Subject: Washing drone for building facades

Hello,

We wash facades for property owners, and lifts and rope teams take up most of our day. We want a hose-fed quadcopter that washes walls while our pump and water stay on the ground. We expect to take 200 a year. It is a working tool in the middle price range: cost matters, but so does a full season of wet work.

Our pumps deliver 12 L/min at 200 bar, and the hose ends in an M22 x 1.5 coupling. The aircraft must carry 9 kg of hanging hose and water. The pilot must be able to aim the jet at least 25 degrees up and down in flight. We need 0.23 hours (nearly 14 minutes) of hovering with the full hose on one battery. Our chargers are for 12-cell, 44.4 V lithium packs.

Courtyards are tight, so with the propellers turning it must stay within a square of 2.1 m. In the van it gets a bay 700 by 700 mm and 800 mm high. One person must get it ready to fly, or ready to stow, without tools. Two people lift it, so ready to fly but without the hose it may weigh 25 kg at most.

It works in its own spray, outdoors, and should meet IP55. It must hold its heading and its distance from the wall beside steel and glass. If the radio link is lost, it must shut off the water and land by itself.

Please tell us plainly where you had to compromise.

Regards,
Operations, facade services

The designer's answer:

**What the hose and the jet ask for**

1. **Lift.** The mass budget is 17.2 kg ready to fly. My estimate for a build in aluminium and laminate is 20.2 kg, so I size for that: 20.2 + 9 = 29.2 kg, or 286 N. Water at 200 bar leaves at √(2 × 20,000,000 / 1,000) = 200 m/s. At 0.2 kg/s it pushes back with 40 N, so the aircraft leans by atan(40/286) = 8°. Four rotors of 150 N give 600 N, 2.1 times the weight.

2. **Propellers.** They are 849 mm across on a 1,400 mm motor diagonal. Neighbours stand 990 mm apart, with 141 mm between discs. Filling the 2.1 m square would allow 980 mm propellers and about 13% less ideal hover power. But the arms would be 20% longer and 1.7 times as flexible, and the legs at least 54 mm taller to stow them. I keep 849 mm.

3. **Motors and battery.** Each rotor is estimated to hover at 2,770 rpm on 19.5 A, or 866 W. At 85% efficiency that is 866 × 0.85 / 290 rad/s = 2.5 N m, against 2.8 rated and 5.6 peak. Direct drive leaves no gears in the spray. Two 6001 bearings carry the shaft; a wave washer preloads them with 50 N in the direction of thrust. The electronics draw about 1 A more. Using 80% of a 22 Ah pack, the lighter aircraft would hover for 17.6 / 77 A = 0.229 h, just short of the 0.23 h asked. So the pack holds 24.2 Ah, which gives 19.4 / 79 A = 0.245 h.

**Getting 1.84 m into a 0.7 m bay**

4. **Arms fold down.** Folded up, they would stand over 1.1 m high. Swung sideways from the same hinges, their ends would reach 373 mm from the centre line, where the bay allows 350. Folded down, the rotor axis hangs 102 mm over the floor and the lamp dome clears it by 38 mm.

5. **Blades fold too.** On a lowered arm, a rigid propeller would strike the floor if turned upright, and reach 541 mm from the centre line if turned level. Each root turns on an 8 mm shoulder screw between nylon washers pressed by disc springs.

**An arm joint that stays tight**

6. **Tube.** Thrust bends it with 150 N × 404 mm = 61 N m at the socket's mouth, only 20 MPa in a 40 by 3 mm aluminium tube. Stiffness decides: the first bending frequency is estimated at 52 to 55 Hz, and hover is at 46 Hz. A 2 mm wall has 72% of the stiffness and would bring the two together. Carbon tube would be lighter, but needs bonded inserts where aluminium takes threads and dowels directly.

7. **Hinge under the tube.** Thrust closes the seam instead of opening it, so the latch carries no lift. The moment at the pin is 150 × 0.471 = 71 N m. Over about 46 mm that is 1.5 kN, or 27 MPa in a 6 mm pin in double shear. Bending governs: 768 N × 7 mm / 21.2 mm³ = 254 MPa, where soft 420 steel yields at about 345.

8. **Latch.** A plain hook would rattle as it wears. Here a 20 N spring drives the lever's cross pin down a 7° wedge, which draws the seam shut. A tethered safety pin holds the lever.

**Aiming 200 bar under the belly**

9. **Short lance.** A boom past the propellers would end over 0.9 m ahead of the centre. With the jet 30° up, the 20 N vertical part of its reaction would pitch the aircraft with 18 N m. The short lance ends 247 mm ahead, for under 5 N m. The price is a longer jet path to the wall. The jet is a 15° fan. Laid flat, at 30° up it would pass between the front discs with only about 25 mm each side, and could break a blade. So it stands upright, which leaves nearly 141 / 2 = 70 mm.

10. **Tilt.** The lance's axis passes through the tilt axis, so the jet puts no torque on the servo. The lance weighs about 0.3 kg; even with all of it at the nozzle, 212 mm out, it needs 0.6 N m of the 1.5 rated. The rest is for bending the hose. At 30° up the tube clears the battery box by 12 mm.

11. **Pressure.** The 304 lance has a 6 mm bore. At its thread roots, 8.8 mm across, 200 bar gives a hoop stress of 55 MPa. The brass fittings, 14 mm over their flats round a 10 mm thread, see 62 MPa. Soft 304 yields at about 205 MPa, soft C360 brass at 124. Without losses the 1.2 mm nozzle would pass 13.6 L/min; 12 L/min needs a discharge coefficient of 0.88. Bought valve, hose ends and nozzle are rated at 250 bar or more.

12. **Hose and legs.** The hose hangs from an eye bolt near the centre. Two 12 by 1.5 mm rods carry it at about 40 MPa. For landing I assume 3 g on one skid: 20.2 × 9.81 × 3 / 2 = 297 N a leg. With 99 mm of splay below the rod, a 20 by 1 mm strut sees 109 MPa.

**Electronics in a wet bay**

13. **Sealed centre.** Two plates 50 mm apart, four mitred walls and four hinge blocks form the bay. Sealant, slit bungs and a foam ring under the canopy close it. Rubber plugs shut its four drain holes in flight; pulled by hand after work, they let out any water. Boards are to be varnished.

14. **Leads inside the arms.** Two 4.4 mm power leads and one signal lead run in each tube. They pass 20 to 30 mm above the hinge, so folding draws out at most 30 × π/2 = 47 mm, and less where a lead cuts the corner. Waves in the tube store about 45 mm; the signal lead, on top, has the least to spare: at the full 47 mm it would run 2 mm short, so its waves must be made deeper.

15. **Wall and link.** A radar measures the wall's distance. Two satellite antennas give the heading, so it doesn't rest on a compass beside steel. The water valve is shut without power.

**Making 200 a year**

- Hinge parts, motor mounts and controller housings: milled aluminium, which needs jigs but no moulds. Corners suit the cutters.
- Shafts, pins and motor bodies: turned; running surfaces of shafts and pins are ground.
- Plates and walls: routed sheet.
- Blades: 1,600 a year justify moulds. Glass-filled PPS repeats well; laid-up carbon would be lighter but takes hand work on each blade.
- Leg tees: moulded glass-filled nylon, drafted 1.5°.
- Canopy: vacuum-formed ASA, with 3° of draft and 6 mm edges.
- Strap and servo brackets: laser-cut 5052, which bends well.
- Bought: stators, magnets, bearings, battery, servo, valve, hose ends, sensors, radio, drain plugs.

**Assembly and service**

1. Clamp struts in their sockets; screw legs, standoffs and hinge blocks to the lower plate, and plug its drain holes.
2. Fit the distribution board and walls, then the upper plate.
3. Hang the battery box; add rods and skids.
4. Build each arm, pass its plugs through its block, then pin and latch it.
5. Turn the lance until the nozzle's slot stands upright, tighten its set screws, and clamp the spray unit on the rods.
6. Fit the autopilot, canopy, balanced propellers and battery.

A propeller comes off whole with four M4 screws. An arm comes off after its plugs are parted through the deck's hatch.

**Check against the brief**

- 9 kg of hose: met on paper, with 2.1 times the lift needed; the 150 N a rotor is to be tested.
- 200 bar, 12 L/min, M22 x 1.5: met in steady flow, by stress and ratings; the nozzle's flow is to be measured. The pressure surge when the valve shuts is to be tested against the valve's 250 bar.
- Aim of 25°: met downward by geometry, missed upward. The lance tilts 30° each way, but the aircraft leans nose-down against the raised jet: about 7° with the full hose, and 10° with most of the hose on the ground. That leaves 20 to 23° above the horizon. The upward stop must move to 25 + 10 = 35°, and the tilt axis forward or down to keep the tube off the battery box. The aim in flight and the servo's torque against the hose under pressure are to be tested.
- 0.23 h: to be tested, with about 6% in hand: 0.245 h on paper. It needs about 59% overall efficiency at 29.2 kg.
- 44.4 V packs: met, with 12 cells in series.
- 2.1 m square: met, 1.84 m.
- Van bay: met, about 600 by 580 by 684 mm folded.
- No tools: met in layout; hand effort to be tested.
- 25 kg: met on the 20.2 kg estimate, which is 3 kg over my own budget; to be weighed.
- IP55: to be tested. Left open, the centre's 3.4 mm drain holes would let in a 1 mm wire, so plugs rated IP55 shut them. The open motors have potted windings. The arms keep open drain holes, so the lamp boards' backs are potted, clear of those holes. The slotted box leaves the battery to its own seals, so the pack is bought to IP55. The valve, the servo, the whip antennas and the battery socket have no IP rating yet and must get the same.
- A full season of wet work: not shown. Blade fatigue and the wear of seals and bearings must be worked out for a season's flying hours, which the buyer has yet to give. A pack that has lost 7% of its capacity misses the 0.23 h and must be replaced; its maker must state after how many flights.
- Heading, wall distance, lost link: to be tested.
- 200 a year: the processes suit it. Price: not costed; parts and labour must be, before release.

Weak spots that remain:

- One airframe vibration, estimated at 44 Hz, lies in the hover range, so propellers must be balanced. That doesn't cure it: the part that swings must be found and stiffened until it leaves hover's 38 to 46 Hz. On the way to full thrust at 4,000 rpm, or 67 Hz, the rotors also pass through the arms' own 52 to 55 Hz.
- The upright fan means washing in sideways passes.
- Losing one rotor loses the aircraft, and so near a wall a parachute can't be trusted to open. The manual must have all ground that it could fall on fenced off, at every height, with the crew outside. Whether tight courtyards allow that is still for the buyer to answer.

Weak spots I don't accept:

- At full upward tilt the hose clears the payload plate by about 3 mm, and chafing could burst it; at 35° it would press on the rear rod. Rods and plate must drop further than the tilt axis, and the hose's tightest bend, 43 mm where it bears 40, be checked anew.
- With its drain holes plugged, the centre has no vent, and the autopilot's barometer sits inside. If the bay is tight, each degree of warming adds 101,300 / 293 = 346 Pa, which reads as 346 / 12 = 29 m of lost height. One drain hole must get a stuck-on breathing membrane, rated IP55, in place of its plug.

The higher aim, the room for the hose, the membrane, the signal leads' deeper waves and the stiffening against vibration are not in the model below yet. Release waits for that room and the membrane, which guard people, for the aim, which the brief demands, and for every other change, sum, answer and test named above.

design.py (build123d, millimetres) builds the pieces and their assembly, and ends with product, the parts list, where each made piece names the folder of its shop programs. Its other words: bodies: what moves as one, the first standing still; joins: how the copies of a body hold; joints: a tree, each at 0 in the pose drawn; stops: copies that meet at the end of a range; springs: their two ends; cables: drawn only; order: each copy with the way it comes from, and how far; show: about six seconds of the product at work; carries: the load of its use; yearly: how many are made in a year; spec: the ratings, loads, sizes and flows of such a product; drives: what moves each axis; tools: tool points with their payload; balances: it walks, flies, swims or balances. Part 1 of 4:

FILE: design.py
"""Hose-fed facade-washing quadcopter: X frame, four folding arms, direct-drive rotors, servo-tilted lance."""

import math
from functools import cache

from build123d import *


# ---- Layout
ARM_Z, MOTOR_R, SEAM_R = 596, 700, 238  # tube axis over the floor; rotor axis and hinge seam from the centre
ARM_ANGLES = (225, 315, 45, 135)  # front left, front right, rear right, rear left
SPINS = (1, -1, 1, -1)  # 1 is anticlockwise from above
PITCH = {2.5: 0.45, 3: 0.5, 4: 0.7, 5: 0.8, 6: 1}  # ISO coarse threads
CLEAR = {2.5: 2.9, 3: 3.4, 4: 4.5}  # clearance holes
VOLTS, HOVER_AMPS, PEAK_AMPS = 44.4, 19.5, 65  # the battery; what each rotor draws from it with the full hose, and what its controller allows
R_SMALL, R_LARGE = 3.2, 5.2  # inside corners of milled pieces

PLATE_T, PANEL_T, PLATE_GAP = 3, 2, 50
PLATE_HALF, PLATE_CORNER = 159.4, 198.4
FLOOR_Z = ARM_Z - PLATE_GAP / 2  # top of the lower plate
BELLY_Z, DECK_Z = FLOOR_Z - PLATE_T, FLOOR_Z + PLATE_GAP + PLATE_T
STANDOFFS = [(sx * a, sy * b) for a, b in ((40, 110), (110, 40)) for sx in (-1, 1) for sy in (-1, 1)]
WALL_AT, TAB_AT, TAB_L = 154.4, 70, 30  # side walls and their tabs
WALL_GAP, WALL_LAND = 0.05, 0.3  # their mitred ends lie on the hinge blocks, in sealant
DRAINS = [(x, y) for x in (-80, 80) for y in (-146, 146)]
HATCH, BRIDGE = (160, 120), (92, 144)  # the deck's opening passes the distribution board; the bridge over it carries the tray
BRIDGE_SCREWS, BROACH_HOLE = [(x, y) for x in (-36, 36) for y in (-66, 66)], 4.2
DAMPERS = [(x, y) for x in (-33, 33) for y in (-30, 30)]
DAMPER_H, DAMPER_NECK, TRAY = 8, 6, (80, 76)
POWER_BOARD_HALF, POWER_BOARD_CORNER, BOARD_T, POST_H = 55, 62, 1.6, 10  # distribution board
POSTS = [(x, y) for x in (-48, 48) for y in (-14, 14)]
BATTERY_PAD, BATTERY_HOLE, SOCKET_PIN, MODULE_PLUG_X = (7, 34), 5.7, (45, 5.45), -34  # where the leads meet the distribution board
MAIN_PLUG_Y, MAIN_PLUG, MAIN_SCREW_X = 143, (28, 14), 20  # battery socket
WHIPS, WHIP_HOLE = [(-128, -80), (128, -80)], 6.5
RADIO_X, RADIO, RADIO_SCREW_Y = 119, (26, 68, 82), 22
GROMMET_AT, GROMMET_D = (136, 56), 14
ANTENNA_Y, MAST_H = 102, 30  # two antennas give the heading; the compass is in the front one, away from the battery leads

# ---- Canopy
CANOPY_HALF, CANOPY_CORNER, CANOPY_H = 167, 206, 116
CANOPY_T, CANOPY_R, CANOPY_DRAFT = 2, 6, 3
CROWN, ROOF_SLOPE, GABLE_SLOPE = 137, 26, 45  # half diagonal of the flat top; the four large and four small facets
NOTCH_W, NOTCH_H, CANOPY_SCREW_Z = 52, 54, 27
SEAL_W, SEAL_T = 3.9, 4  # foam ring round the deck's edge, above the screws and notches; the canopy squeezes it to 2.7
CANOPY_POST_L, CANOPY_WASHER = 8, (6.5, 3, 1)

# ---- Arm hinge: x runs outward from the seam, z up from the tube axis
TUBE_D, TUBE_WALL, TUBE_L = 40, 3, 489
TUBE_FIT, TUBE_FIT_L = 39.95, 62  # both ends are ground to fit their seats
SLEEVE_D, SLEEVE_L, TUBE_STOP, TUBE_SEAT, WIRE_BORE = 45, 58, 4, 40, 34
BLOCK_IN, BLOCK_OUT, BLOCK_W = -82, -26, 48
BLOCK_SCREWS = [(x, y) for x in (-76, -46) for y in (-18.5, 18.5)]
BLOCK_WINDOW, BLOCK_POCKET, BLOCK_WAIST = (18, 40), (27, 44, 48), (43, 22)  # all inside the sealed bay
BLOCK_BORE, BLOCK_BORE_Z = 30, 2  # raised, to leave the knuckle its root
GRIP_X, GRIP_T, GRIP_SQUEEZE, PLUG_WAY = -32, 6, 1, 26  # a slit rubber bung shuts that bore; the arm's plugs pass its shoulder
GRIP_POWER, GRIP_SIGNAL_Z, CUT_W = (4.5, -3), 7, 0.4  # its three leads go in sideways, through cuts that the squeeze closes
PIVOT, PIVOT_D, KNUCKLE_R, KNUCKLE_W = (-9, -23), 6, 6.5, 16
EAR_GAP, EAR_W, EAR_ROOT, HEEL, HEEL_REACH = 18, 28, 12, 7.5, 12
BUSH_D, BUSH_L, BUSH_FLANGE = 8, 7, (11, 0.9)
RIB_Z, LUG_W, LUG_R = 23, 10, 5
LATCH_Z, LATCH_PIVOT_X, HOOK_X, SAFETY_X, LATCH_PIN_D, PIN_PLAY = 28, -6, 9, 53, 4, 0.06
LATCH_PLAY = 0.03  # of the lever's two pins; the hook's wedge stands so far into its pin, and pulls their play out
HOOK_NOSE, HOOK_RAMP, HOOK_TOP = 27.3, 30, 31.5  # a rising arm lifts the lever's cross pin over this ramp
HOOK_WEDGE, HOOK_SLOT, HOOK_SPARE = 7, 4.6, 4  # the hook's back is a self-locking wedge that draws the seam shut; degrees left for wear
SAFETY_SLOT, SAFETY_TOP = (7.2, 4.4), 33.5  # the safety pin goes in wherever the wedge stops the lever
LEVER_TAIL, LEVER_TIP, LEVER_W, LEVER_GAP, LEVER_ROOF, LEVER_TOP = -23, 70, 17, 10.4, 35, 37
LEVER_HEEL, LEVER_REST = 29.5, 34.7  # the tail's underside stops the open lever; the pivot lug's top bears it while the arm is down
SPRING_X, SPRING_ZS, SPRING_SEAT = -18, (19.5, 35.8), 8.5  # the spring under the tail shuts the lever
SPRING_WIRE, SPRING_D, SPRING_COILS, SPRING_FREE = 1, 8, 7, 22  # 20 N as fitted
PINCH, PINCH_W, PINCH_R = (52, -25), 14, 5
SAW_D, SLIT_W, SLIT_Z, SOCKET_SLIT_X = 50, 2, -42, 44  # the slitting saw leaves its arc
CROSS_SCREWS = (7, 32)  # from the tube's end
DOWEL_D, DOWEL_L, SOCKET_DOWEL_X = 4, 6, 28  # a dowel at each end of the tube sets the rotor's axis upright
TUBE_ROOM = 0.4  # the dowels also place the tube along its axis, so each seat is so much deeper than the sawn end reaches
SPOT_D, SPOT_Y = 8.5, 22  # seats of the cross screws
TUBE_START = SEAM_R + TUBE_STOP
TUBE_END = TUBE_START + TUBE_L - MOTOR_R  # from the rotor axis
POD_SCREW_X = TUBE_END - CROSS_SCREWS[1]
FOLD, TAIL_REACH = 90, math.hypot(LATCH_PIVOT_X - LEVER_TAIL, LEVER_HEEL - LATCH_Z)
LATCH_OPEN = round(math.degrees(math.asin((LATCH_Z - RIB_Z) / TAIL_REACH) + math.asin((LEVER_HEEL - LATCH_Z) / TAIL_REACH)), 1)

# ---- Pod: x runs outward from the rotor axis, z up from the tube axis
MOUNT_D, MOUNT_IN, MOUNT_OUT, MOUNT_TOP = 46, -29, 44, 33
PEDESTAL_W, PEDESTAL_END, STEP_X, STEP_Z = 40, 38, -18, 24
WING_W, WING_L, WING_T = 68, 32, 5
BAND_D = 48  # a raised band under the wings carries the cross screws
MOTOR_SCREWS = [(x, y) for x in (-10, 10) for y in (-29.5, 29.5)]
FOOT_W, FOOT_Z, FOOT_OUT = 24, -29, 29
FOOT_SCREW_XS, FOOT_SCREW_Z, MOUNT_SLIT_X = (-9, 11), -24.5, 10
LAMP_BORE, LAMP_SEAT, LAMP_WAY, LENS_SCREW_X, LENS_SPOT = 36, 33, 30, 38, (6.5, 0.5)
ORING, ORING_SEAT, ORING_LEAD = (35, 2), (39, 3), 0.5  # the ring seals round the lens's spigot, and puts no pull on its screws
LAMP_DRAIN = (3, 31)  # lowest in a hanging arm: diameter, place
LENS_FLANGE_T, DOME_D, DOME_H, LENS_T, LENS_HOLE = 4, 32, 20, 2.4, CLEAR[3]
ESC_IN, ESC_OUT, ESC_W, ESC_WALL = -147, -47, 45, 2.5
ESC_BOTTOM, ESC_FLOOR, ESC_LEDGE, ESC_TOP = 22.5, 24, 37.3, 42.2
ESC_GROOVE_ZS, ESC_GROOVE = (35.5, 39.3), (2, 0.7)  # they leave ribs along both sides
ESC_WELL_W, ESC_BAY = 26, (-129, -88)  # the bay holds the capacitors, which hang under the board
ESC_BOARD, ESC_MID = (80, 38), (ESC_IN + ESC_OUT) / 2
ESC_BOARD_SCREWS = [(x, y) for x in (-36, 36) for y in (-16, 16)]  # from the board's centre
ESC_INPUT, ESC_SLOT, ESC_PLUG_X = (1, 3.6), (-7.5, 9, 11), -19.5  # power leads; the slot that lets the small plugs up to their sockets
ESC_SIGNAL_Y, ESC_LAMP_Y = -3.7, 4.2
ESC_HEAT_X, THERMAL_PAD = 17.5, (26, 33, 2.5)  # over the six transistors
LID_SCREWS = [(x, y) for x in (ESC_IN + 4.5, ESC_OUT - 4.5) for y in (-18, 18)]
GASKET_T, GASKET_SQUEEZED = 2, 1.3  # closed-cell foam, too soft to bow the lid
LID_Z, LID_T, FIN_H, FIN, FIN_COUNT, SPREADER, SPREADER_H = ESC_TOP + GASKET_SQUEEZED, 2.5, 5, 3, 8, (-99, -62), 2.5
NOSE_TOP, NOSE_SCREWS, CHANNEL_W, CHANNEL_Z = 32.7, [(-23.5, -15), (-23.5, 15)], 21, 26.5
BULLET_D, BULLET_SOCKET, BULLET_CUP, PHASE_YS = 4, (9, 5, 6), (5, 6), (-7, 0, 7)  # the motor plugs in from outside
PHASE_X, PHASE_Z = ESC_MID + ESC_BOARD[0] / 2 - 1, ESC_LEDGE - BULLET_SOCKET[2] / 2  # the sockets' mouths
LID_STOP_D = 5  # feet under the lid's screws set the gasket's squeeze
PHASE_HOLE, PHASE_BUSH = 5.5, (6, 4)  # the hole passes a plug; the bush behind it is squeezed in: outside, length
STRAP_X, STRAP_W, STRAP_T, STRAP_TOP, STRAP_TAIL = -124, 28, 1.5, 33, (-74, 23)
STRAP_SCREW_XS, STRAP_SCREW_Z, COLLAR_D = (-133, -80), 27.5, 46
DUCT_X, DUCT_D, DUCT_L = -99, 18, 6
DUCT_POWER, DUCT_SIGNAL, DUCT_LAMP = (3, 3.6), (-3.4, -2.6), (-3.4, 2.6)
POWER_LEAD, PHASE_LEAD, SIGNAL_LEAD, LAMP_LEAD, NIP = 4.4, 3.4, 3, 2.4, 0.3  # holes in rubber are so much under the lead

# ---- Motor
CAN_D, CAN_BORE, CAN_Z = 88.6, 85.6, (10, 35)
STATOR_D, STATOR_BORE, STATOR_Z, SLOTS, MAGNETS = 81, 36, (12, 32), 36, 40
BEARING_BORE, BEARING_D, BEARING_W, BALL_D = 12, 28, 8, 4.8  # 6001-2RS C3
PILOT_D, PILOT_DEPTH, BASE_SLOT_X, BASE_SLOT = 34, 10, 30.5, (17, 26, 6)
BEARING_SEAT, JOURNAL = 28.02, 12.01  # H7 and m5: the upper outer ring is bonded, the lower one floats
WAVE_H, WAVE_FREE, WAVE_T = 1.5, 3, 0.3  # a wave washer under the lower outer ring preloads both bearings the way that the thrust pulls
CIRCLIP_D, CIRCLIP_T, CIRCLIP_GROOVE = 29.4, 1.2, (-0.45, 0.85)  # DIN 472, 28 x 1.2
SHIM_BORE, SHIM_T, SHIM_Z = 22, 0.5, CIRCLIP_GROOVE[0] + CIRCLIP_T  # DIN 988; it lies on the circlip and carries the wave washer
BEARING_ZS = (SHIM_Z + SHIM_T + WAVE_H, 22)
BELL_UNDER, BELL_DECK, VANE_TOP, BELL_TOP, BOSS_D = 35.3, 37.8, 40.5, 44, 40
VANES, VANE_W, VANE_IN, COVER_SCREW_R, VENT_R, VENT_D = 16, 3, 37, 37, 28, 12
SHAFT_SEAT, SHAFT_HEAD, COVER_T = 14, 18, 1.5

# ---- Propeller
HUB_T, HUB_BOSS_T, HUB_R, HUB_END_R, HUB_PCD, BLADE_PIVOT = 6, 8, 21, 11, 31, 35
ROOT_R, ROOT_T, WASHER_T, HUB_STRAP_T, BLADE_BOLT_D, BLADE_THREAD = 13, 8, 0.5, 3, 8, 6
BOLT_PILOT, SPRING_GAP = 2.5, 1.5  # the shoulder stands in the hub plate; disc springs, 2.1 high when free, press the friction washers
BLADE_Z = BELL_TOP + HUB_BOSS_T + WASHER_T + ROOT_T / 2
BLADE_FOLD = (-114, 134)  # backward, onto the motor, and forward, onto the hub
BLADE_SWING = ((0, 0), (-5, 0), (0, 0), (0, 0))
BLADE_EDGE = 0.8  # blunt edges
# radius, leading edge y and z, trailing edge y and z, thickness
BLADE_ROWS = [(41, 11, 0, -11, 0, 6), (50, 13.5, 0, -14, 0, 6), (60, 14.5, 1.5, -18, -2.5, 5.9), (72, 15, 3.5, -24, -8, 5.6), (86, 16, 5, -32, -13, 5),
              (115, 17, 5, -36, -15, 5), (170, 16, 3, -35, -12, 4.7), (250, 15, 1, -29, -9, 4), (320, 13, -2, -24, -9, 3.1), (375, 11, -7, -20, -11.5, 2.4),
              (402, 7, -10.5, -18, -13.5, 2), (424, -4, -14.5, -18, -16, 1.6)]

# ---- Landing gear: a leg's z runs up the strut from the skid's axis, its x outward
TRACK, SKID_L, SKID_Z, LEG_Y, SPLAY = 566, 532, 16, 62, 20
LEG_D, LEG_WALL, ROD_D, ROD_WALL, ROD_Z = 20, 1, 12, 1.5, 288
FOOT_SLEEVE_D, FOOT_SLEEVE_L = 32, 78
SIN, COS = math.sin(math.radians(SPLAY)), math.cos(math.radians(SPLAY))
LEG_TOP, LEG_ROD = (BELLY_Z - SKID_Z) / COS, (ROD_Z - SKID_Z) / COS
LEG_TOP_X, LEG_ROD_X = TRACK / 2 - LEG_TOP * SIN, TRACK / 2 - LEG_ROD * SIN
STRUT_L, LEG_STOP = 569, 8
STRUT_START = LEG_TOP - LEG_STOP - STRUT_L
ROD_L = 341
TIE_W, TIE_ZS, STRUT_LEADS = 2.5, (LEG_ROD + 70, LEG_ROD + 150), [(1.3, -11.3), (-1.3, -11.3)]  # servo and valve leads on the right rear strut
LEG_FLANGE, LEG_BOSS_D, LEG_SOCKET_L = (30, 50, 17), 26, 38
LEG_SEAT = LEG_D + 0.15  # takes drawn tube at its largest; the clamp closes the rest
LEG_SCREWS = [(x, y) for x in (-7, 7) for y in (-19, 19)]
LEG_PINCH, LEG_PINCH_W, LEG_SLIT = (15, -31), 14, (26, -43)  # the pinch screw takes 1.2 N m
LEG_RELIEF = (1, -24)  # a cut across the slit's end frees the clamp's jaws from the flange: its floor and its height
TEE_WALL, TEE_GAP, TEE_DRAFT, TEE_BOSS_D, TEE_BOSS_H = 2.5, 0.1, 1.5, 9, 2.6  # the halves nip the tubes, then seat on each other
SKID_TEE_L, SKID_TEE_H, SKID_TEE_BOLTS = 50, 45, [(-17, 0), (17, 0), (0, 32)]
ROD_TEE_L, ROD_TEE_H, ROD_TEE_BOLT_AT, ROD_BOLT_AT, ROD_TEE_EAR, ROD_TEE_EAR_H = 48, 38, -15, 27, (27, 19), 3.5
ROD_BOLT_SEAT = 10

# ---- Battery box
BOX_L, BOX_W, BOX_H, RAIL = 260, 124, 131, 10
BOX_Z = BELLY_Z - BOX_H  # top of its floor
RAIL_X, RAIL_UPRIGHT_YS, RAIL_CROSS_YS = (BOX_W - RAIL) / 2, (-100, 0, 100), (-115, 115)
FRONT_W, FRONT_WINDOW = 146, (60, 31, 48)
FRONT_SLOT_XS, FRONT_SLOT = (-52, -36, 36, 52), (21, 10, 109)
SIDE_SLOT, SIDE_SLOT_PITCH = (42, 14), 26
BATTERY, BATTERY_PAD_T, BATTERY_PAD_ZS = (100, 250, 106), 12, (18, 80)  # the pack slides in from behind, against two foam pads
BELT_ZS, BELT = (39.5, 87.5), (20, 1.5)  # two straps through the sides' last slots shut the box behind it
BAR_D, BAR_YS, BAR_Z = 6, (-65, 65), 110  # two bars hold it down

# ---- Spray unit: the lance's origin is its tilt axis, and it points to -y
PAYLOAD, SADDLE_X, SADDLE, SADDLE_PITCH = (90, 176), 38, (12, 30, 12), 21
LINER_D, SADDLE_SEAT = 14, 13.5  # the saddle seats on the plate and squeezes a rubber liner
PAYLOAD_Z = ROD_Z + SADDLE_SEAT / 2 + PLATE_T  # top of the plate
TILT_Y, TILT_Z, TILT = -35, 358, 30
HOLDER_W, HOLDER_H, HOLDER_YS, HORN_D, HORN_PCD, SET_SCREW_YS = 16, 28, (-32, 38), 24, 18, (-22, 26)
CHEEK_T, CHEEK_R, CHEEK_FOOT, CHEEK_FOOT_YS, CHEEK_SCREW_YS, CHEEK_SCREW_OUT = 2, 2, 16, (15, 63), (23, 55), 10
SERVO_CHEEK_X, PIVOT_CHEEK_X = 20, -9  # inner faces
SERVO, SERVO_Y, SERVO_TOP_X = (28.5, 40, 20), 10, 11.5
SERVO_HOLES = [(SERVO_Y + y, z) for y in (-24, 24) for z in (-5, 5)]  # standard servo, 48 x 10
LANCE_D, LANCE_BORE, LANCE_L, LANCE_THREAD, LANCE_SLEEVE_L = 10, 6, 240, 11, 70
INLET_D, INLET_L, TIP_D, TIP_L, FLATS = 17, 32, 16, 24, 14
HOSE_NUT_L, HOSE_END_L, NOZZLE_THREAD, NOZZLE_SEAL = 10, 17, 11, (13.5, 10.2, 1)
LANCE_REAR = HOLDER_YS[1] + LANCE_THREAD
VALVE, VALVE_Y, VALVE_SCREW_YS, VALVE_PORT_Z, ANCHOR_AT = (26, 42, 30), 9, (-4, 22), -21, (-34, 4)
ELBOW_ANGLE, ELBOW_R, NUT_BACK = 45, 10, 3  # the valve's hose end points down, so the loop stays clear of the battery box
HOSE_LOW, HOSE_REAR = (146, 220), (210, 280)  # 390 mm of hose bend to 43 mm radius at full tilt, and bear 40
HOSE_NOTCH = (20, 24)  # with the nozzle right up, the hose dips into this notch in the payload plate's rear edge: width, depth

UP = (Align.CENTER, Align.CENTER, Align.MIN)
X, Y, Z = Vector(1, 0, 0), Vector(0, 1, 0), Vector(0, 0, 1)


# ---- Features that many pieces share
def aim(point, way):
    """A place at point whose z runs along way."""
    return Plane(origin=Vector(point), z_dir=way).location


def polar(r, angle):
    return r * math.cos(math.radians(angle)), r * math.sin(math.radians(angle))


def holes(spots, way, d, depth):
    with Locations(*[aim(spot, way) for spot in spots]):
        Cylinder(d / 2, depth, align=UP, mode=Mode.SUBTRACT)


def tapped(spots, way, d, depth):
    """Blind threads, drilled three pitches deeper."""
    holes(spots, way, d, depth)
    holes(spots, way, d - PITCH[d], depth + 3 * PITCH[d])


def block(xs, ys, zs, mode=Mode.ADD):
    with Locations((sum(xs) / 2, sum(ys) / 2, sum(zs) / 2)):
        Box(abs(xs[1] - xs[0]), abs(ys[1] - ys[0]), abs(zs[1] - zs[0]), mode=mode)


def outline(*corners):
    """A face through corners (u, v) or (u, v, radius)."""
    with BuildSketch() as face:
        Polygon(*[c[:2] for c in corners], align=None)
        for u, v, radius in (c for c in corners if len(c) == 3):
            fillet(face.vertices().sort_by_distance((u, v, 0))[0], radius)
    return face.sketch if face.face().normal_at().Z > 0 else Sketch([-face.face()])


def octagon(half, corner, radius):
    cut = corner * math.sqrt(2) - half
    return outline(*[(*tuple(Vector(half, s * cut).rotate(Axis.Z, a))[:2], radius) for a in range(0, 360, 90) for s in (-1, 1)])


def along_x(face, start, end, mode=Mode.ADD):
    """Extrudes a (y, z) face."""
    extrude(Plane.YZ.offset(start) * face, end - start, dir=X, mode=mode)


def across(face, width, mode=Mode.ADD):
    """Extrudes an (x, z) face evenly about y = 0."""
    extrude(Plane.XZ * face, width / 2, both=True, mode=mode)


def turned(profile):
    """Revolves an (r, z) profile."""
    revolve(Plane.XZ * outline(*profile), Axis.Z)


def ring(outside, bore, start, end):
    with BuildPart() as part:
        turned([(bore / 2, start), (outside / 2, start), (outside / 2, end), (bore / 2, end)])
    return part.part


def ribbed_round(d, *ribs):
    """A circle with ribs (width, reach along z, root radius)."""
    with BuildSketch() as face:
        with Locations(Rot(0, 0, 90)):
            Circle(d / 2)
        for width, reach, _ in ribs:
            with Locations((0, reach / 2)):
                Rectangle(width, abs(reach))
        for width, reach, radius in ribs:
            fillet([v for v in face.vertices() if abs(abs(v.X) - width / 2) < 0.01 and 0 < v.Y / reach < 0.99], radius)
    return face.sketch


def saw_slit(start, end, d=SAW_D):
    with BuildSketch() as face:
        with Locations((Vector(start) + Vector(end)) / 2):
            SlotCenterPoint((0, 0), (Vector(end) - Vector(start)) / 2, d)
    across(face.sketch, SLIT_W, Mode.SUBTRACT)


def pinch_holes(spots, width):
    """M4 across a slit: clearance on the -y side, thread on the other."""
    holes([(x, -width / 2, z) for x, z in spots], Y, CLEAR[4], width / 2)
    holes([(x, 0, z) for x, z in spots], Y, 4, width / 2)


def cross_screw_holes(xs):
    for side in (-1, 1):
        spots = [(x, side * SPOT_Y, 0) for x in xs]
        holes(spots, -side * Y, CLEAR[4], SPOT_Y)
        holes(spots, side * Y, SPOT_D, SPOT_Y)


def slit_bung(d, thick, leads):
    """A rubber disc with a hole for each lead (x, y, diameter) and a cut from each hole to the rim."""
    with BuildPart() as part:
        with BuildSketch():
            Circle(d / 2)
            for x, y, lead in leads:
                with Locations(Pos(x, y) * Rot(0, 0, math.degrees(math.atan2(y, x)))):
                    Circle((lead - NIP) / 2, mode=Mode.SUBTRACT)
                    Rectangle(d, CUT_W, align=(Align.MIN, Align.CENTER), mode=Mode.SUBTRACT)
        extrude(amount=thick)
    return part.part


def round_holes(spots, d):
    with Locations(*spots):
        Circle(d / 2, mode=Mode.SUBTRACT)


def slots(spots, length, width, angle=0):
    with Locations(*spots):
        SlotOverall(length, width, rotation=angle, mode=Mode.SUBTRACT)


def windows(spots, width, height, radius=R_SMALL):
    with Locations(*spots):
        RectangleRounded(width, height, radius, mode=Mode.SUBTRACT)


# ---- Where things lie
QUARTERS = [Rot(0, 0, a) for a in range(0, 360, 90)]
ARMS = [Pos(0, 0, ARM_Z) * Rot(0, 0, a) for a in ARM_ANGLES]
HINGES = [arm * Pos(SEAM_R, 0, 0) for arm in ARMS]
PODS = [arm * Pos(MOTOR_R, 0, 0) for arm in ARMS]
MOTORS = [pod * Pos(0, 0, MOUNT_TOP) for pod in PODS]
PROPS = [motor * Rot(0, 0, 90) for motor in MOTORS]
ROOTS = [[prop * Rot(0, 0, a) * Pos(BLADE_PIVOT, 0, BLADE_Z) * Rot(0, 0, swing) for a, swing in zip((0, 180), swings)]
         for prop, swings in zip(PROPS, BLADE_SWING)]
SIDES = [Rot(0, 0, 0), Rot(0, 0, 180)]
SKIDS = [side * Pos(TRACK / 2, 0, SKID_Z) * Rot(0, -SPLAY, 0) for side in SIDES]
LEGS = [skid * Pos(0, y, 0) for skid in SKIDS for y in (-LEG_Y, LEG_Y)]
SKID_TEES = [leg * Plane((0, 0, 0), Y, X).location for leg in LEGS]
ROD_TEES = [leg * Plane((0, 0, LEG_ROD), Z, -Y).location for leg in LEGS]
LANCE = Pos(0, TILT_Y, TILT_Z)


def at(place, *point):
    """A point of a place, in the product's frame."""
    return [round(v, 3) for v in (place * Pos(*point)).position]


def way(place, direction):
    return [round(v, 5) for v in (place * Pos(Vector(direction).normalized())).position - place.position]


BLOCK_HOLES = [tuple(at(hinge, x, y, 0)[:2]) for hinge in HINGES for x, y in BLOCK_SCREWS]
LEG_HOLES = [(sx * (LEG_TOP_X + x), sy * LEG_Y + y) for sx in (1, -1) for sy in (-sx, sx) for x, y in LEG_SCREWS]
RAIL_HOLES = [(x, y) for x in (-RAIL_X, RAIL_X) for y in RAIL_UPRIGHT_YS]
RAIL_ZS = (RAIL / 2, BOX_H - RAIL / 2)
SIDE_HOLES = [(y, z) for y in RAIL_CROSS_YS for z in RAIL_ZS] + [(y, BAR_Z) for y in BAR_YS]
RADIO_HOLES = [(RADIO_X, y) for y in (-RADIO_SCREW_Y, RADIO_SCREW_Y)]
MAIN_HOLES = [(x, MAIN_PLUG_Y) for x in (-MAIN_SCREW_X, MAIN_SCREW_X)]
HUB_SCREWS = [polar(HUB_PCD / 2, a) for a in range(0, 360, 90)]  # beside the strap and under its slot, so a propeller comes off whole
COVER_SCREWS = [polar(COVER_SCREW_R, a) for a in range(0, 360, 90)]
SADDLES = [(x, y) for y in (-LEG_Y, LEG_Y) for x in (-SADDLE_X, SADDLE_X)]
SADDLE_HOLES = [(x, y + s * SADDLE_PITCH / 2) for x, y in SADDLES for s in (-1, 1)]
CHEEK_HOLES = [(x, TILT_Y + y) for x in (SERVO_CHEEK_X + CHEEK_SCREW_OUT, PIVOT_CHEEK_X - CHEEK_SCREW_OUT) for y in CHEEK_SCREW_YS]
ROD_TEE_BOLTS = [(ROD_TEE_BOLT_AT, 0), polar(ROD_BOLT_AT, 90 - SPLAY), ROD_TEE_EAR]
ROD_TEE_SEATS = (LEG_D / 2 + TEE_BOSS_H, ROD_BOLT_SEAT, ROD_TEE_EAR_H)
SKIRT_Y = CANOPY_HALF - CANOPY_SCREW_Z * math.tan(math.radians(CANOPY_DRAFT))  # the canopy's face at its screws


# ---- Centre frame
def centre_plate_face():
    with BuildSketch() as face:
        add(octagon(PLATE_HALF, PLATE_CORNER, 5))
        round_holes(BLOCK_HOLES, CLEAR[4])
        round_holes(STANDOFFS, CLEAR[3])
        tab = (TAB_L + PANEL_T + 0.6, PANEL_T + 0.2)
        slots([(x, y) for x in (-TAB_AT, TAB_AT) for y in (-WALL_AT, WALL_AT)], *tab)
        slots([(x, y) for x in (-WALL_AT, WALL_AT) for y in (-TAB_AT, TAB_AT)], *tab, 90)
    return face.sketch


def make_lower_plate():
    with BuildPart() as part:
        with BuildSketch():
            add(centre_plate_face())
            round_holes(LEG_HOLES, CLEAR[4])
            round_holes(RAIL_HOLES + POSTS + RADIO_HOLES + MAIN_HOLES + DRAINS, CLEAR[3])
            round_holes(WHIPS, WHIP_HOLE)
            round_holes([GROMMET_AT], GROMMET_D)
            windows([(0, MAIN_PLUG_Y)], *MAIN_PLUG)
        extrude(amount=PLATE_T)
    return part.part


def make_upper_plate():
    with BuildPart() as part:
        with BuildSketch():
            add(centre_plate_face())
            round_holes(BRIDGE_SCREWS, BROACH_HOLE)
            windows([(0, 0)], *HATCH, 20)
        extrude(amount=PLATE_T)
    return part.part


def make_deck_bridge():
    with BuildPart() as part:
        with BuildSketch():
            RectangleRounded(*BRIDGE, 8)
            round_holes(DAMPERS, DAMPER_NECK)
            round_holes(BRIDGE_SCREWS, CLEAR[3])
            windows([(0, 0)], 44, 84, 10)
        extrude(amount=PLATE_T)
    return part.part


WALL_END = WALL_AT + PANEL_T / 2 - (BLOCK_W / 2 + WALL_GAP) * math.sqrt(2)  # where the outer face meets a block


def make_side_wall():
    with BuildPart() as part:
        with BuildSketch():
            Rectangle(2 * (WALL_END - WALL_LAND), PLATE_GAP)
            with Locations((-TAB_AT, 0), (TAB_AT, 0)):
                Rectangle(TAB_L, PLATE_GAP + 2 * PLATE_T)
            # Reliefs let the plates seat at the tabs' roots
            round_holes([(x + s * (TAB_L / 2 + 1.6), y) for x in (-TAB_AT, TAB_AT) for s in (-1, 1) for y in (-PLATE_GAP / 2, PLATE_GAP / 2)], 3.2)
            round_holes([(0, BELLY_Z + CANOPY_SCREW_Z - ARM_Z)], BROACH_HOLE)
        extrude(amount=PANEL_T)
        chamfer([edge for edge in part.edges().group_by(Axis.Z)[-1] if abs(edge.center().X) > WALL_END - 1], PANEL_T - WALL_LAND)
    return part.part


def make_controller_tray():
    with BuildPart() as part:
        with BuildSketch():
            RectangleRounded(*TRAY, 7)
            round_holes(DAMPERS, DAMPER_NECK)
        extrude(amount=PANEL_T)
    return part.part


@cache
def canopy_form(inset):
    """The faceted body, so far inside the canopy's outer face; it runs on below the rim."""
    facets = [((0, 0, CANOPY_H), 90, 0)]
    for a in range(0, 360, 90):
        facets += [((*polar(CANOPY_HALF, a), 0), CANOPY_DRAFT, a), ((*polar(CANOPY_CORNER, a + 45), 0), CANOPY_DRAFT, a + 45),
                   ((*polar(CROWN, a), CANOPY_H), 90 - ROOF_SLOPE, a + 45), ((*polar(CROWN - 4, a), CANOPY_H), 90 - GABLE_SLOPE, a)]
    with BuildPart() as part:
        block((-200, 200), (-200, 200), (-20, CANOPY_H + 10))
        for point, rise, heading in facets:
            level, lift = polar(1, rise)
            normal = Vector(*polar(level, heading), lift)
            split(bisect_by=Plane(Vector(point) - normal * CANOPY_R, z_dir=normal), keep=Keep.BOTTOM)
        offset(amount=CANOPY_R - inset, kind=Kind.ARC)
    return part.part


def make_canopy():
    with BuildPart() as part:
        add(canopy_form(0))
        add(canopy_form(CANOPY_T), mode=Mode.SUBTRACT)
        split(bisect_by=Plane.XY, keep=Keep.TOP)
        with PolarLocations(CANOPY_CORNER, 4, 45):
            Box(30, NOTCH_W, 2 * NOTCH_H, mode=Mode.SUBTRACT)
        for a in range(0, 360, 90):
            holes([(*polar(CANOPY_HALF, a), CANOPY_SCREW_Z)], Vector(polar(-1, a)), CLEAR[3], 6)
    return part.part


def make_canopy_seal():
    with BuildPart() as part:
        with BuildSketch():
            add(octagon(PLATE_HALF + SEAL_W, PLATE_CORNER + SEAL_W, 5 + SEAL_W))
            add(octagon(PLATE_HALF, PLATE_CORNER, 5), mode=Mode.SUBTRACT)
        extrude(amount=SEAL_T)
    return part.part


def make_distribution_board():
    with BuildPart() as part:
        with BuildSketch():
            add(outline(*[tuple(Vector(POWER_BOARD_HALF, s * (POWER_BOARD_CORNER * math.sqrt(2) - POWER_BOARD_HALF)).rotate(Axis.Z, a))[:2]
                          for a in range(0, 360, 90) for s in (-1, 1)]))
            round_holes(POSTS, 3.2)
            round_holes([(s * BATTERY_PAD[0], BATTERY_PAD[1]) for s in (-1, 1)], BATTERY_HOLE)
            round_holes([tuple(at(arm, SOCKET_PIN[0], s * SOCKET_PIN[1], 0)[:2]) for arm in ARMS for s in (-1, 1)], 3.8)
        extrude(amount=BOARD_T)
    return part.part


# ---- Arm hinge
def trim_lug_flanks():
    for side in (-1, 1):
        block((BLOCK_OUT, SLEEVE_L), (side * LUG_W / 2, side * SLEEVE_D), (RIB_Z, 40), Mode.SUBTRACT)


def make_hinge_block():
    (px, pz), low, top, lx = PIVOT, PIVOT[1] - KNUCKLE_R, LEVER_REST, LATCH_PIVOT_X
    with BuildPart() as part:
        along_x(ribbed_round(SLEEVE_D, (LUG_W, top, R_LARGE), (KNUCKLE_W, low, R_LARGE)), BLOCK_OUT, 0)
        with BuildSketch(mode=Mode.PRIVATE) as side:
            gusset, nose = [tuple(Vector(PIVOT) + Vector(polar(KNUCKLE_R, a)))[:2] for a in (255, 315)]
            add(outline((BLOCK_OUT, -PLATE_GAP / 2), gusset, PIVOT, nose, (0, pz), (0, top, 0.5), (lx - LUG_R, top, LUG_R),
                        (lx - LUG_R, RIB_Z, R_SMALL), (BLOCK_OUT + 4, RIB_Z, R_SMALL), (BLOCK_OUT, PLATE_GAP / 2)))
            with Locations(PIVOT):
                Circle(KNUCKLE_R)
        across(side.sketch, BLOCK_W, Mode.INTERSECT)
        trim_lug_flanks()
        relief = outline((BLOCK_OUT, low), (1, low), (1, pz + HEEL), (BLOCK_OUT, pz + HEEL, R_SMALL))
        for s in (-1, 1):  # room for the socket's ears; their heels stop on this face
            extrude(Plane.XZ.offset(s * KNUCKLE_W / 2) * relief, BLOCK_W, dir=-s * Y, mode=Mode.SUBTRACT)
        block((BLOCK_IN, BLOCK_OUT), (-BLOCK_W / 2, BLOCK_W / 2), (-PLATE_GAP / 2, PLATE_GAP / 2))
        holes([(0, 0, BLOCK_BORE_Z)], -X, BLOCK_BORE, -GRIP_X)
        holes([(0, 0, BLOCK_BORE_Z)], -X, PLUG_WAY, -BLOCK_IN)
        with BuildSketch(Plane.YZ.offset(BLOCK_IN)):
            RectangleRounded(*BLOCK_POCKET[:2], R_LARGE + 2)
            RectangleRounded(*BLOCK_WAIST, R_LARGE + 2)
        extrude(amount=BLOCK_POCKET[2], mode=Mode.SUBTRACT)
        with BuildSketch(Plane.XZ):
            with Locations(((BLOCK_SCREWS[0][0] + BLOCK_SCREWS[2][0]) / 2, 0)):
                RectangleRounded(*BLOCK_WINDOW, R_LARGE)
        extrude(amount=BLOCK_W, both=True, mode=Mode.SUBTRACT)
        holes([(px, -BLOCK_W, pz)], Y, BUSH_D, 2 * BLOCK_W)
        holes([(lx, -BLOCK_W, LATCH_Z)], Y, LATCH_PIN_D, 2 * BLOCK_W)
        holes([(SPRING_X, 0, SPRING_ZS[0])], Z, SPRING_SEAT, LEVER_TOP)
        for s in (-1, 1):
            tapped([(x, y, s * PLATE_GAP / 2) for x, y in BLOCK_SCREWS], -s * Z, 4, 9)
    return part.part


GRIP_LEADS = [(0, GRIP_SIGNAL_Z - BLOCK_BORE_Z, SIGNAL_LEAD), *[(s * GRIP_POWER[0], GRIP_POWER[1] - BLOCK_BORE_Z, POWER_LEAD) for s in (-1, 1)]]


def make_cable_grip():
    return slit_bung(BLOCK_BORE + GRIP_SQUEEZE, GRIP_T, GRIP_LEADS)


def hook_slot():
    """The way of the lever's cross pin. Its centre lies under the lever's pivot, so the pin draws the hook in as it goes down."""
    reach = (HOOK_X - LATCH_PIVOT_X) / math.cos(math.radians(HOOK_WEDGE))
    centre = Vector(HOOK_X, LATCH_Z) - Vector(polar(reach, HOOK_WEDGE))
    flank = reach - (LATCH_PIN_D - LATCH_PLAY) / 2 + LATCH_PLAY
    with BuildSketch() as face:
        SlotArc(CenterArc(centre, flank + HOOK_SLOT / 2, HOOK_WEDGE - HOOK_SPARE, 30, mode=Mode.PRIVATE), HOOK_SLOT)
    return face.sketch


def make_hinge_socket():
    (px, pz), low, top = PIVOT, PIVOT[1] - HEEL_REACH, SAFETY_TOP
    pinch_low, crest = PINCH[1] - PINCH_R, (HOOK_TOP - HOOK_NOSE) / math.tan(math.radians(HOOK_RAMP))
    with BuildPart() as part:
        along_x(ribbed_round(SLEEVE_D, (LUG_W, top, R_LARGE), (EAR_W, low, R_LARGE)), 0, EAR_ROOT)
        along_x(ribbed_round(SLEEVE_D, (LUG_W, top, R_LARGE), (PINCH_W, pinch_low, R_LARGE)), EAR_ROOT, SLEEVE_L)
        for s in (-1, 1):
            block((px - HEEL, 0), (s * EAR_GAP / 2, s * EAR_W / 2), (low, pz + KNUCKLE_R))
        with BuildSketch(mode=Mode.PRIVATE) as side:
            add(outline((px - KNUCKLE_R, pz), (px - HEEL, pz - 3), (px - HEEL, low, 1), (px + 1, low, 4), (EAR_ROOT, -RIB_Z, R_SMALL),
                        (PINCH[0] - 14, -RIB_Z, R_SMALL), (PINCH[0] - 4, pinch_low, 4), (SLEEVE_L, pinch_low, 4), (SLEEVE_L, top, LUG_R - 0.1),
                        (SAFETY_X - LUG_R, top, LUG_R - 0.1), (SAFETY_X - LUG_R, RIB_Z, R_SMALL), (22, RIB_Z, R_SMALL), (18, HOOK_TOP, 2),
                        (crest, HOOK_TOP), (0, HOOK_NOSE, 0.5), (0, pz + KNUCKLE_R), (px, pz + KNUCKLE_R)))
            with Locations(PIVOT):
                Circle(KNUCKLE_R)
            add(hook_slot(), mode=Mode.SUBTRACT)
            fillet(side.vertices().sort_by_distance((crest, HOOK_TOP, 0))[0], 0.8)
            slots([(SAFETY_X, LATCH_Z)], *SAFETY_SLOT, 90)
        across(side.sketch, BLOCK_W, Mode.INTERSECT)
        trim_lug_flanks()
        holes([(0, 0, 0)], X, WIRE_BORE, SLEEVE_L)
        holes([(TUBE_STOP - TUBE_ROOM, 0, 0)], X, TUBE_SEAT, SLEEVE_L)
        holes([(px, -BLOCK_W, pz)], Y, PIVOT_D, 2 * BLOCK_W)
        holes([(SOCKET_DOWEL_X, 0, 0)], Z, DOWEL_D, RIB_Z)
        cross_screw_holes([TUBE_STOP + x for x in CROSS_SCREWS])
        for s in (-1, 1):
            holes([(PINCH[0], s * PINCH_W / 2, PINCH[1])], s * Y, SPOT_D, SLEEVE_D)
        pinch_holes([PINCH], PINCH_W)
        saw_slit((SOCKET_SLIT_X, SLIT_Z), (SLEEVE_L + SAW_D, SLIT_Z))
    return part.part


def make_latch_lever():
    low, web, lx = LATCH_Z - 3.5, LEVER_ROOF - 3.5, LATCH_PIVOT_X
    with BuildPart() as part:
        across(outline((LEVER_TAIL, LEVER_HEEL), (lx - 3, low, 3), (HOOK_X + 4, low, 3), (HOOK_X + 10, web, R_SMALL),
                       (SAFETY_X - 9, web, R_SMALL), (SAFETY_X - 4, low, 3), (SAFETY_X + 4, low, 3), (SAFETY_X + 9, LEVER_ROOF - 0.5, R_SMALL),
                       (LEVER_TIP, LEVER_ROOF - 0.5), (LEVER_TIP, LEVER_TOP, 1.5), (LEVER_TAIL, LEVER_TOP, 1.5)), LEVER_W)
        block((LEVER_TAIL, LEVER_TIP), (-LEVER_GAP / 2, LEVER_GAP / 2), (low, LEVER_ROOF), Mode.SUBTRACT)
        holes([(x, -LEVER_W, LATCH_Z) for x in (lx, HOOK_X, SAFETY_X)], Y, LATCH_PIN_D, 2 * LEVER_W)
        holes([(SPRING_X, 0, SPRING_ZS[1])], -Z, SPRING_SEAT, LEVER_TOP)
    return part.part


def make_latch_spring():
    return ring(SPRING_D, SPRING_D - 2 * SPRING_WIRE, 0, SPRING_ZS[1] - SPRING_ZS[0])


def pin_profile(d, play, grip, head, groove):
    """A headed pin with a groove (diameter, width) for an E-clip to DIN 6799."""
    r, start, end = (d - play) / 2, -grip - 0.1, -grip - 3
    return [(0, head[1]), (head[0] / 2 - 0.5, head[1]), (head[0] / 2, head[1] - 0.5), (head[0] / 2, 0), (r, 0), (r, start), (groove[0] / 2, start),
            (groove[0] / 2, start - groove[1]), (r, start - groove[1]), (r, end + 0.5), (r - 0.5, end), (0, end)]


HINGE_CLIP, LATCH_CLIP = (5, 0.8), (3.2, 0.65)
HINGE_PIN = pin_profile(PIVOT_D, PIN_PLAY, EAR_W, (10, 2), HINGE_CLIP)
LATCH_PIN = pin_profile(LATCH_PIN_D, LATCH_PLAY, LEVER_W, (7, 1.5), LATCH_CLIP)
BUSH = [(PIVOT_D / 2 + 0.3, BUSH_FLANGE[1]), (BUSH_FLANGE[0] / 2, BUSH_FLANGE[1]), (BUSH_FLANGE[0] / 2, 0), (BUSH_D / 2 + 0.02, 0),
        (BUSH_D / 2 + 0.02, 0.6 - BUSH_L), (BUSH_D / 2 - 0.2, -BUSH_L), (PIVOT_D / 2, -BUSH_L), (PIVOT_D / 2, BUSH_FLANGE[1] - 0.3)]


def make_hinge_pin():
    with BuildPart() as part:
        turned(HINGE_PIN)
    return part.part


def make_latch_pin():
    with BuildPart() as part:
        turned(LATCH_PIN)
    return part.part


def make_pivot_bush():
    with BuildPart() as part:
        turned(BUSH)
    return part.part


ARM_TUBE_HOLES = [*CROSS_SCREWS, TUBE_L - CROSS_SCREWS[1]]
ARM_TUBE_DOWELS = (SOCKET_DOWEL_X - TUBE_STOP, MOTOR_R - TUBE_START)
ARM_TUBE_DUCT = MOTOR_R + DUCT_X - TUBE_START


def make_arm_tube():
    with BuildPart() as part:
        bore, fit, outside = TUBE_D / 2 - TUBE_WALL, TUBE_FIT / 2, TUBE_D / 2
        with BuildSketch():
            add(outline((0, bore), (TUBE_L, bore), (TUBE_L, fit), (TUBE_L - TUBE_FIT_L, fit), (TUBE_L - TUBE_FIT_L, outside), (TUBE_FIT_L, outside),
                        (TUBE_FIT_L, fit), (0, fit)))
        revolve(axis=Axis.X)
        holes([(x, -TUBE_D / 2, 0) for x in ARM_TUBE_HOLES], Y, 4, TUBE_D)
        holes([(x, 0, 0) for x in ARM_TUBE_DOWELS], Z, DOWEL_D, TUBE_D)
        holes([(ARM_TUBE_DUCT, 0, 0)], Z, DUCT_D, TUBE_D)
    return part.part


# ---- Pod
def make_motor_mount():
    under, pedestal = MOUNT_TOP - WING_T, (PEDESTAL_W, MOUNT_TOP, R_LARGE)
    with BuildPart() as part:
        along_x(ribbed_round(MOUNT_D, pedestal), MOUNT_IN, PEDESTAL_END)
        block((MOUNT_IN, STEP_X), (-PEDESTAL_W, PEDESTAL_W), (STEP_Z, MOUNT_TOP), Mode.SUBTRACT)
        along_x(ribbed_round(MOUNT_D, pedestal, (FOOT_W, FOOT_Z, R_LARGE)), STEP_X, FOOT_OUT)
        along_x(ribbed_round(BAND_D, pedestal, (FOOT_W, FOOT_Z, R_LARGE)), -WING_L / 2, WING_L / 2)
        along_x(ribbed_round(MOUNT_D), PEDESTAL_END, MOUNT_OUT)
        half, wing = PEDESTAL_W / 2, WING_W / 2
        along_x(outline((-half, 20), (half, 20), (half, under, R_LARGE), (wing, under), (wing, MOUNT_TOP), (-wing, MOUNT_TOP), (-wing, under),
                        (-half, under, R_LARGE)), -WING_L / 2, WING_L / 2)
        holes([(TUBE_END + TUBE_ROOM, 0, 0)], -X, TUBE_SEAT, TUBE_END + TUBE_ROOM - MOUNT_IN)
        holes([(TUBE_END, 0, 0)], X, LAMP_WAY, MOUNT_OUT)
        holes([(LAMP_SEAT, 0, 0)], X, LAMP_BORE, MOUNT_OUT)
        holes([(MOUNT_OUT, 0, 0)], -X, *ORING_SEAT)
        with Locations(aim((MOUNT_OUT, 0, 0), -X)):
            Cone(ORING_SEAT[0] / 2 + ORING_LEAD, ORING_SEAT[0] / 2, ORING_LEAD, align=UP, mode=Mode.SUBTRACT)
        holes([(0, 0, MOUNT_TOP)], -Z, PILOT_D, PILOT_DEPTH)
        holes([(0, 0, 0)], Z, DOWEL_D, MOUNT_TOP)
        holes([(LAMP_DRAIN[1], 0, 0)], -Z, LAMP_DRAIN[0], MOUNT_D)
        holes([(x, y, MOUNT_TOP) for x, y in MOTOR_SCREWS], -Z, CLEAR[4], WING_T + 1)
        tapped([(x, y, STEP_Z) for x, y in NOSE_SCREWS], -Z, 3, 6)
        cross_screw_holes([POD_SCREW_X])
        holes([(LENS_SCREW_X, -MOUNT_D / 2, 0)], Y, 3, MOUNT_D)
        for s in (-1, 1):
            holes([(LENS_SCREW_X, s * MOUNT_D / 2, 0)], -s * Y, *LENS_SPOT)
            holes([(x, s * FOOT_W / 2, FOOT_SCREW_Z) for x in FOOT_SCREW_XS], s * Y, SPOT_D, MOUNT_D)
        pinch_holes([(x, FOOT_SCREW_Z) for x in FOOT_SCREW_XS], FOOT_W)
        saw_slit((MOUNT_SLIT_X, SLIT_Z), (MOUNT_IN - SAW_D, SLIT_Z))
    return part.part


LENS_SPIGOT = MOUNT_OUT - LAMP_SEAT - BOARD_T


def lens_room():
    r = DOME_D / 2 - LENS_T
    with BuildPart() as part:
        turned([(0, -LENS_SPIGOT), (r + 2, -LENS_SPIGOT), (r + 1.8, 0), (r + 1.7, 2), (r, LENS_FLANGE_T + 1.5), (r - 0.5, DOME_H - LENS_T, 13 - LENS_T),
                (0, DOME_H - LENS_T)])
    return part.part


def moulded_lens():
    r = DOME_D / 2
    with BuildPart() as part:
        turned([(0, -LENS_SPIGOT), (LAMP_BORE / 2 - 0.25, -LENS_SPIGOT), (LAMP_BORE / 2 - 0.05, 0), (MOUNT_D / 2, 0), (MOUNT_D / 2, 1.5),
                (MOUNT_D / 2 - 0.3, 2.5), (r + 1.5, LENS_FLANGE_T), (r, LENS_FLANGE_T + 1.5), (r - 0.5, DOME_H, 13), (0, DOME_H)])
        add(lens_room(), mode=Mode.SUBTRACT)
    return part.part


def make_lens():
    with BuildPart() as part:
        add(moulded_lens())
        holes([(0, -MOUNT_D / 2, LENS_SCREW_X - MOUNT_OUT)], Y, LENS_HOLE, MOUNT_D)  # the screws' tips stand in these as pins
    return part.part


def make_lamp_board():
    with BuildPart() as part:
        Cylinder(LAMP_BORE / 2 - 0.2, BOARD_T, align=UP)
    return part.part


def mirrored_outline(*corners):
    return outline(*corners, *[(c[0], -c[1], *c[2:]) for c in reversed(corners)])


def esc_room(inset=0):
    """The housing's opening, which goes round the four screw bosses."""
    a, b, side, well = ESC_IN + ESC_WALL + inset, ESC_OUT - ESC_WALL - inset, ESC_W / 2 - ESC_WALL - inset, ESC_WELL_W / 2 - inset
    r, boss = R_SMALL, 7
    return mirrored_outline((a, well, r), (a + boss, well, r), (a + boss, side, r), (b - boss, side, r), (b - boss, well, r), (b, well, r))


def esc_plan():
    return mirrored_outline((ESC_IN, ESC_W / 2, 4), (ESC_OUT, ESC_W / 2, 4))

def make_controller_housing():
    a, b, side, well, r = ESC_IN + ESC_WALL, ESC_OUT - ESC_WALL, ESC_W / 2 - ESC_WALL, ESC_WELL_W / 2, R_SMALL
    nose = STEP_X - 0.3
    with BuildPart() as part:
        extrude(Plane.XY.offset(ESC_BOTTOM) * esc_plan(), ESC_TOP - ESC_BOTTOM)
        block((ESC_OUT - 4, nose), (-ESC_W / 2, ESC_W / 2), (STEP_Z, NOSE_TOP))
        extrude(Plane.XY.offset(ESC_LEDGE) * esc_room(), ESC_TOP, mode=Mode.SUBTRACT)
        extrude(Plane.XY.offset(ESC_FLOOR) * mirrored_outline((a, well, r), (ESC_BAY[0], well, r), (ESC_BAY[0], side, r), (ESC_BAY[1], side, r),
                                                              (ESC_BAY[1], well, r), (b, well, r)), ESC_TOP, mode=Mode.SUBTRACT)
        extrude(Plane.XY.offset(CHANNEL_Z) * mirrored_outline((ESC_OUT, CHANNEL_W / 2, r), (0, CHANNEL_W / 2)), ESC_TOP, mode=Mode.SUBTRACT)
        holes([(ESC_OUT + R_SMALL, y, PHASE_Z) for y in PHASE_YS], -X, PHASE_HOLE, R_SMALL + ESC_WALL + 1)
        holes([(DUCT_X, 0, ESC_BOTTOM)], Z, DUCT_D, ESC_FLOOR - ESC_BOTTOM)
        holes([(x, y, NOSE_TOP) for x, y in NOSE_SCREWS], -Z, CLEAR[3], NOSE_TOP)
        holes([(x, y, NOSE_TOP) for x, y in NOSE_SCREWS], -Z, 6.5, 3.5)
        tapped([(x, y, ESC_TOP) for x, y in LID_SCREWS], -Z, 2.5, 6.5)
        tapped([(ESC_MID + x, y, ESC_LEDGE) for x, y in ESC_BOARD_SCREWS], -Z, 2.5, 5.5)
        for s in (-1, 1):
            tapped([(x, s * ESC_W / 2, STRAP_SCREW_Z) for x in STRAP_SCREW_XS], -s * Y, 3, 5.5)
            for z in ESC_GROOVE_ZS:
                block((ESC_IN, ESC_OUT), (s * (ESC_W / 2 - ESC_GROOVE[1]), s * ESC_W), (z - ESC_GROOVE[0] / 2, z + ESC_GROOVE[0] / 2), Mode.SUBTRACT)
    return part.part


FIN_SPOTS = [(ESC_IN + FIN / 2 + 2 * FIN * i, FIN * (2 * j + 1 - FIN_COUNT))
             for i in range(FIN_COUNT) for j in range(FIN_COUNT) if i > 1 or 1 < j < FIN_COUNT - 2]


def make_controller_lid():
    with BuildPart() as part:
        extrude(esc_plan(), LID_T)
        with BuildSketch(Plane.XY.offset(LID_T)):
            with Locations(*FIN_SPOTS):
                Rectangle(FIN, FIN)
        extrude(amount=FIN_H)
        block(SPREADER, (-ESC_W / 2, ESC_W / 2), (LID_T, LID_T + SPREADER_H))
        with Locations(*[(x, y, ESC_TOP - LID_Z) for x, y in LID_SCREWS]):
            Cylinder(LID_STOP_D / 2, LID_Z - ESC_TOP, align=UP)
        holes([(x, y, LID_T) for x, y in LID_SCREWS], -Z, CLEAR[2.5], 2 * LID_T)
    return part.part


def make_lid_gasket():
    with BuildPart() as part:
        with BuildSketch():
            add(esc_plan())
            add(esc_room(0.6), mode=Mode.SUBTRACT)
            # The lid's screws stand outside the seal
            windows([(x + math.copysign(3, x - ESC_MID), y + math.copysign(3, y)) for x, y in LID_SCREWS], LID_STOP_D + 6.3, LID_STOP_D + 6.3, LID_STOP_D / 2)
        extrude(amount=GASKET_T)
    return part.part


def make_controller_board():
    with BuildPart() as part:
        with BuildSketch():
            RectangleRounded(*ESC_BOARD, 3)
            round_holes(ESC_BOARD_SCREWS, 2.7)
            round_holes([(ESC_INPUT[0], s * ESC_INPUT[1]) for s in (-1, 1)], 3)
            windows([(ESC_SLOT[0], 0)], *ESC_SLOT[1:], 2)
        extrude(amount=BOARD_T)
    return part.part


def make_controller_strap():
    r, a, b = ESC_W / 2, STRAP_X - STRAP_W / 2, STRAP_X + STRAP_W / 2
    with BuildPart() as part:
        with BuildSketch(Plane.YZ.offset(a)):
            Circle(r + STRAP_T)
            Circle(r, mode=Mode.SUBTRACT)
            split(bisect_by=Plane.XZ, keep=Keep.TOP)
        extrude(amount=STRAP_W)
        leg = outline((a, 0), (b, 0), (b, STRAP_TAIL[1], 3), (*STRAP_TAIL, 3), (STRAP_TAIL[0], STRAP_TOP, 3), (a, STRAP_TOP, 3))
        for start in (r, -r - STRAP_T):
            extrude(Plane.XZ.offset(start) * leg, STRAP_T, dir=-Y)
        holes([(x, -ESC_W, STRAP_SCREW_Z) for x in STRAP_SCREW_XS], Y, CLEAR[3], 2 * ESC_W)
    return part.part


def make_strap_collar():
    return ring(COLLAR_D, TUBE_D - 1, 0, STRAP_W)


def make_lead_bush():
    return ring(PHASE_BUSH[0], PHASE_LEAD - NIP, 0, PHASE_BUSH[1])


def make_lead_grommet():
    """Joins tube and housing, and grips the four leads."""
    leads = [(*DUCT_SIGNAL, SIGNAL_LEAD), (*DUCT_LAMP, LAMP_LEAD), *[(DUCT_POWER[0], s * DUCT_POWER[1], POWER_LEAD) for s in (-1, 1)]]
    return slit_bung(DUCT_D + GRIP_SQUEEZE / 2, DUCT_L, leads)


# ---- Motor
BEARING_TOP = BEARING_ZS[1] + BEARING_W
MOTOR_BASE = [(BEARING_D / 2 + 0.4, -2), (PILOT_D / 2 - 0.5, -2), (PILOT_D / 2 - 0.03, -1.5), (PILOT_D / 2 - 0.03, 0), (36, 0), (36, 4), (42, 4), (43, 5),
              (43, 8), (21, 8), (21, STATOR_Z[0]), (STATOR_BORE / 2 - 0.03, STATOR_Z[0]), (STATOR_BORE / 2 - 0.03, STATOR_Z[1] - 0.8),
              (STATOR_BORE / 2 - 0.8, STATOR_Z[1]), (12.5, STATOR_Z[1]), (12.5, BEARING_TOP), (BEARING_SEAT / 2, BEARING_TOP),
              (BEARING_SEAT / 2, CIRCLIP_GROOVE[1]), (CIRCLIP_D / 2, CIRCLIP_GROOVE[1]), (CIRCLIP_D / 2, CIRCLIP_GROOVE[0]),
              (BEARING_SEAT / 2, CIRCLIP_GROOVE[0]), (BEARING_SEAT / 2, -1.6)]
SPACER_ZS = (BEARING_ZS[0] + BEARING_W, BEARING_ZS[1])
INNER_SPACER = [(BEARING_BORE / 2 + 0.05, SPACER_ZS[0]), (7.5, SPACER_ZS[0]), (7.5, SPACER_ZS[1]), (BEARING_BORE / 2 + 0.05, SPACER_ZS[1])]
SHAFT_END, SHAFT_TAP = BEARING_ZS[0] + 0.3, 13  # the screw clamps both inner rings and their spacer to the shoulder
SHAFT = [(0, SHAFT_END), (BEARING_BORE / 2 - 0.5, SHAFT_END), (JOURNAL / 2, SHAFT_END + 0.5), (JOURNAL / 2, BEARING_TOP), (SHAFT_SEAT / 2 - 0.1, BEARING_TOP),
         (SHAFT_SEAT / 2 - 0.1, BELL_UNDER - 0.5), (SHAFT_SEAT / 2 + 0.02, BELL_UNDER), (SHAFT_SEAT / 2 + 0.02, BELL_TOP), (SHAFT_HEAD / 2 - 0.02, BELL_TOP),
         (SHAFT_HEAD / 2 - 0.02, BELL_TOP + 3), (SHAFT_HEAD / 2 - 0.5, BELL_TOP + 3.5), (0, BELL_TOP + 3.5)]
BELL = [(SHAFT_SEAT / 2, BELL_UNDER), (41, BELL_UNDER), (41, CAN_Z[1] - 2), (CAN_BORE / 2 - 0.4, CAN_Z[1] - 2), (CAN_BORE / 2 - 0.03, CAN_Z[1] - 1.6),
        (CAN_BORE / 2 - 0.03, CAN_Z[1]), (CAN_D / 2, CAN_Z[1]), (CAN_D / 2, VANE_TOP), (BOSS_D / 2, VANE_TOP), (BOSS_D / 2, BELL_TOP),
        (SHAFT_SEAT / 2 + 0.5, BELL_TOP), (SHAFT_SEAT / 2, BELL_TOP - 0.5)]
COVER = [(BOSS_D / 2 + 0.1, 0), (CAN_D / 2, 0), (CAN_D / 2, COVER_T - 0.8), (CAN_D / 2 - 2, COVER_T), (COVER_SCREW_R - 3.5, COVER_T), (BOSS_D / 2 + 2, 3),
         (BOSS_D / 2 + 0.1, 3)]
VENTS = [polar(VENT_R, 22.5 + a) for a in range(0, 360, 45)]


def make_motor_base():
    with BuildPart() as part:
        turned(MOTOR_BASE)
        with BuildSketch():  # one slot takes the phase leads, the other drains
            with Locations((-BASE_SLOT_X, 0), (BASE_SLOT_X, 0)):
                RectangleRounded(*BASE_SLOT)
        extrude(amount=8, mode=Mode.SUBTRACT)
        holes([(x, y, 0) for x, y in MOTOR_SCREWS], Z, 4, 8)
    return part.part


def make_inner_spacer():
    with BuildPart() as part:
        turned(INNER_SPACER)
    return part.part


def make_motor_shaft():
    with BuildPart() as part:
        turned(SHAFT)
        tapped([(0, 0, SHAFT_END)], Z, 5, SHAFT_TAP)
    return part.part
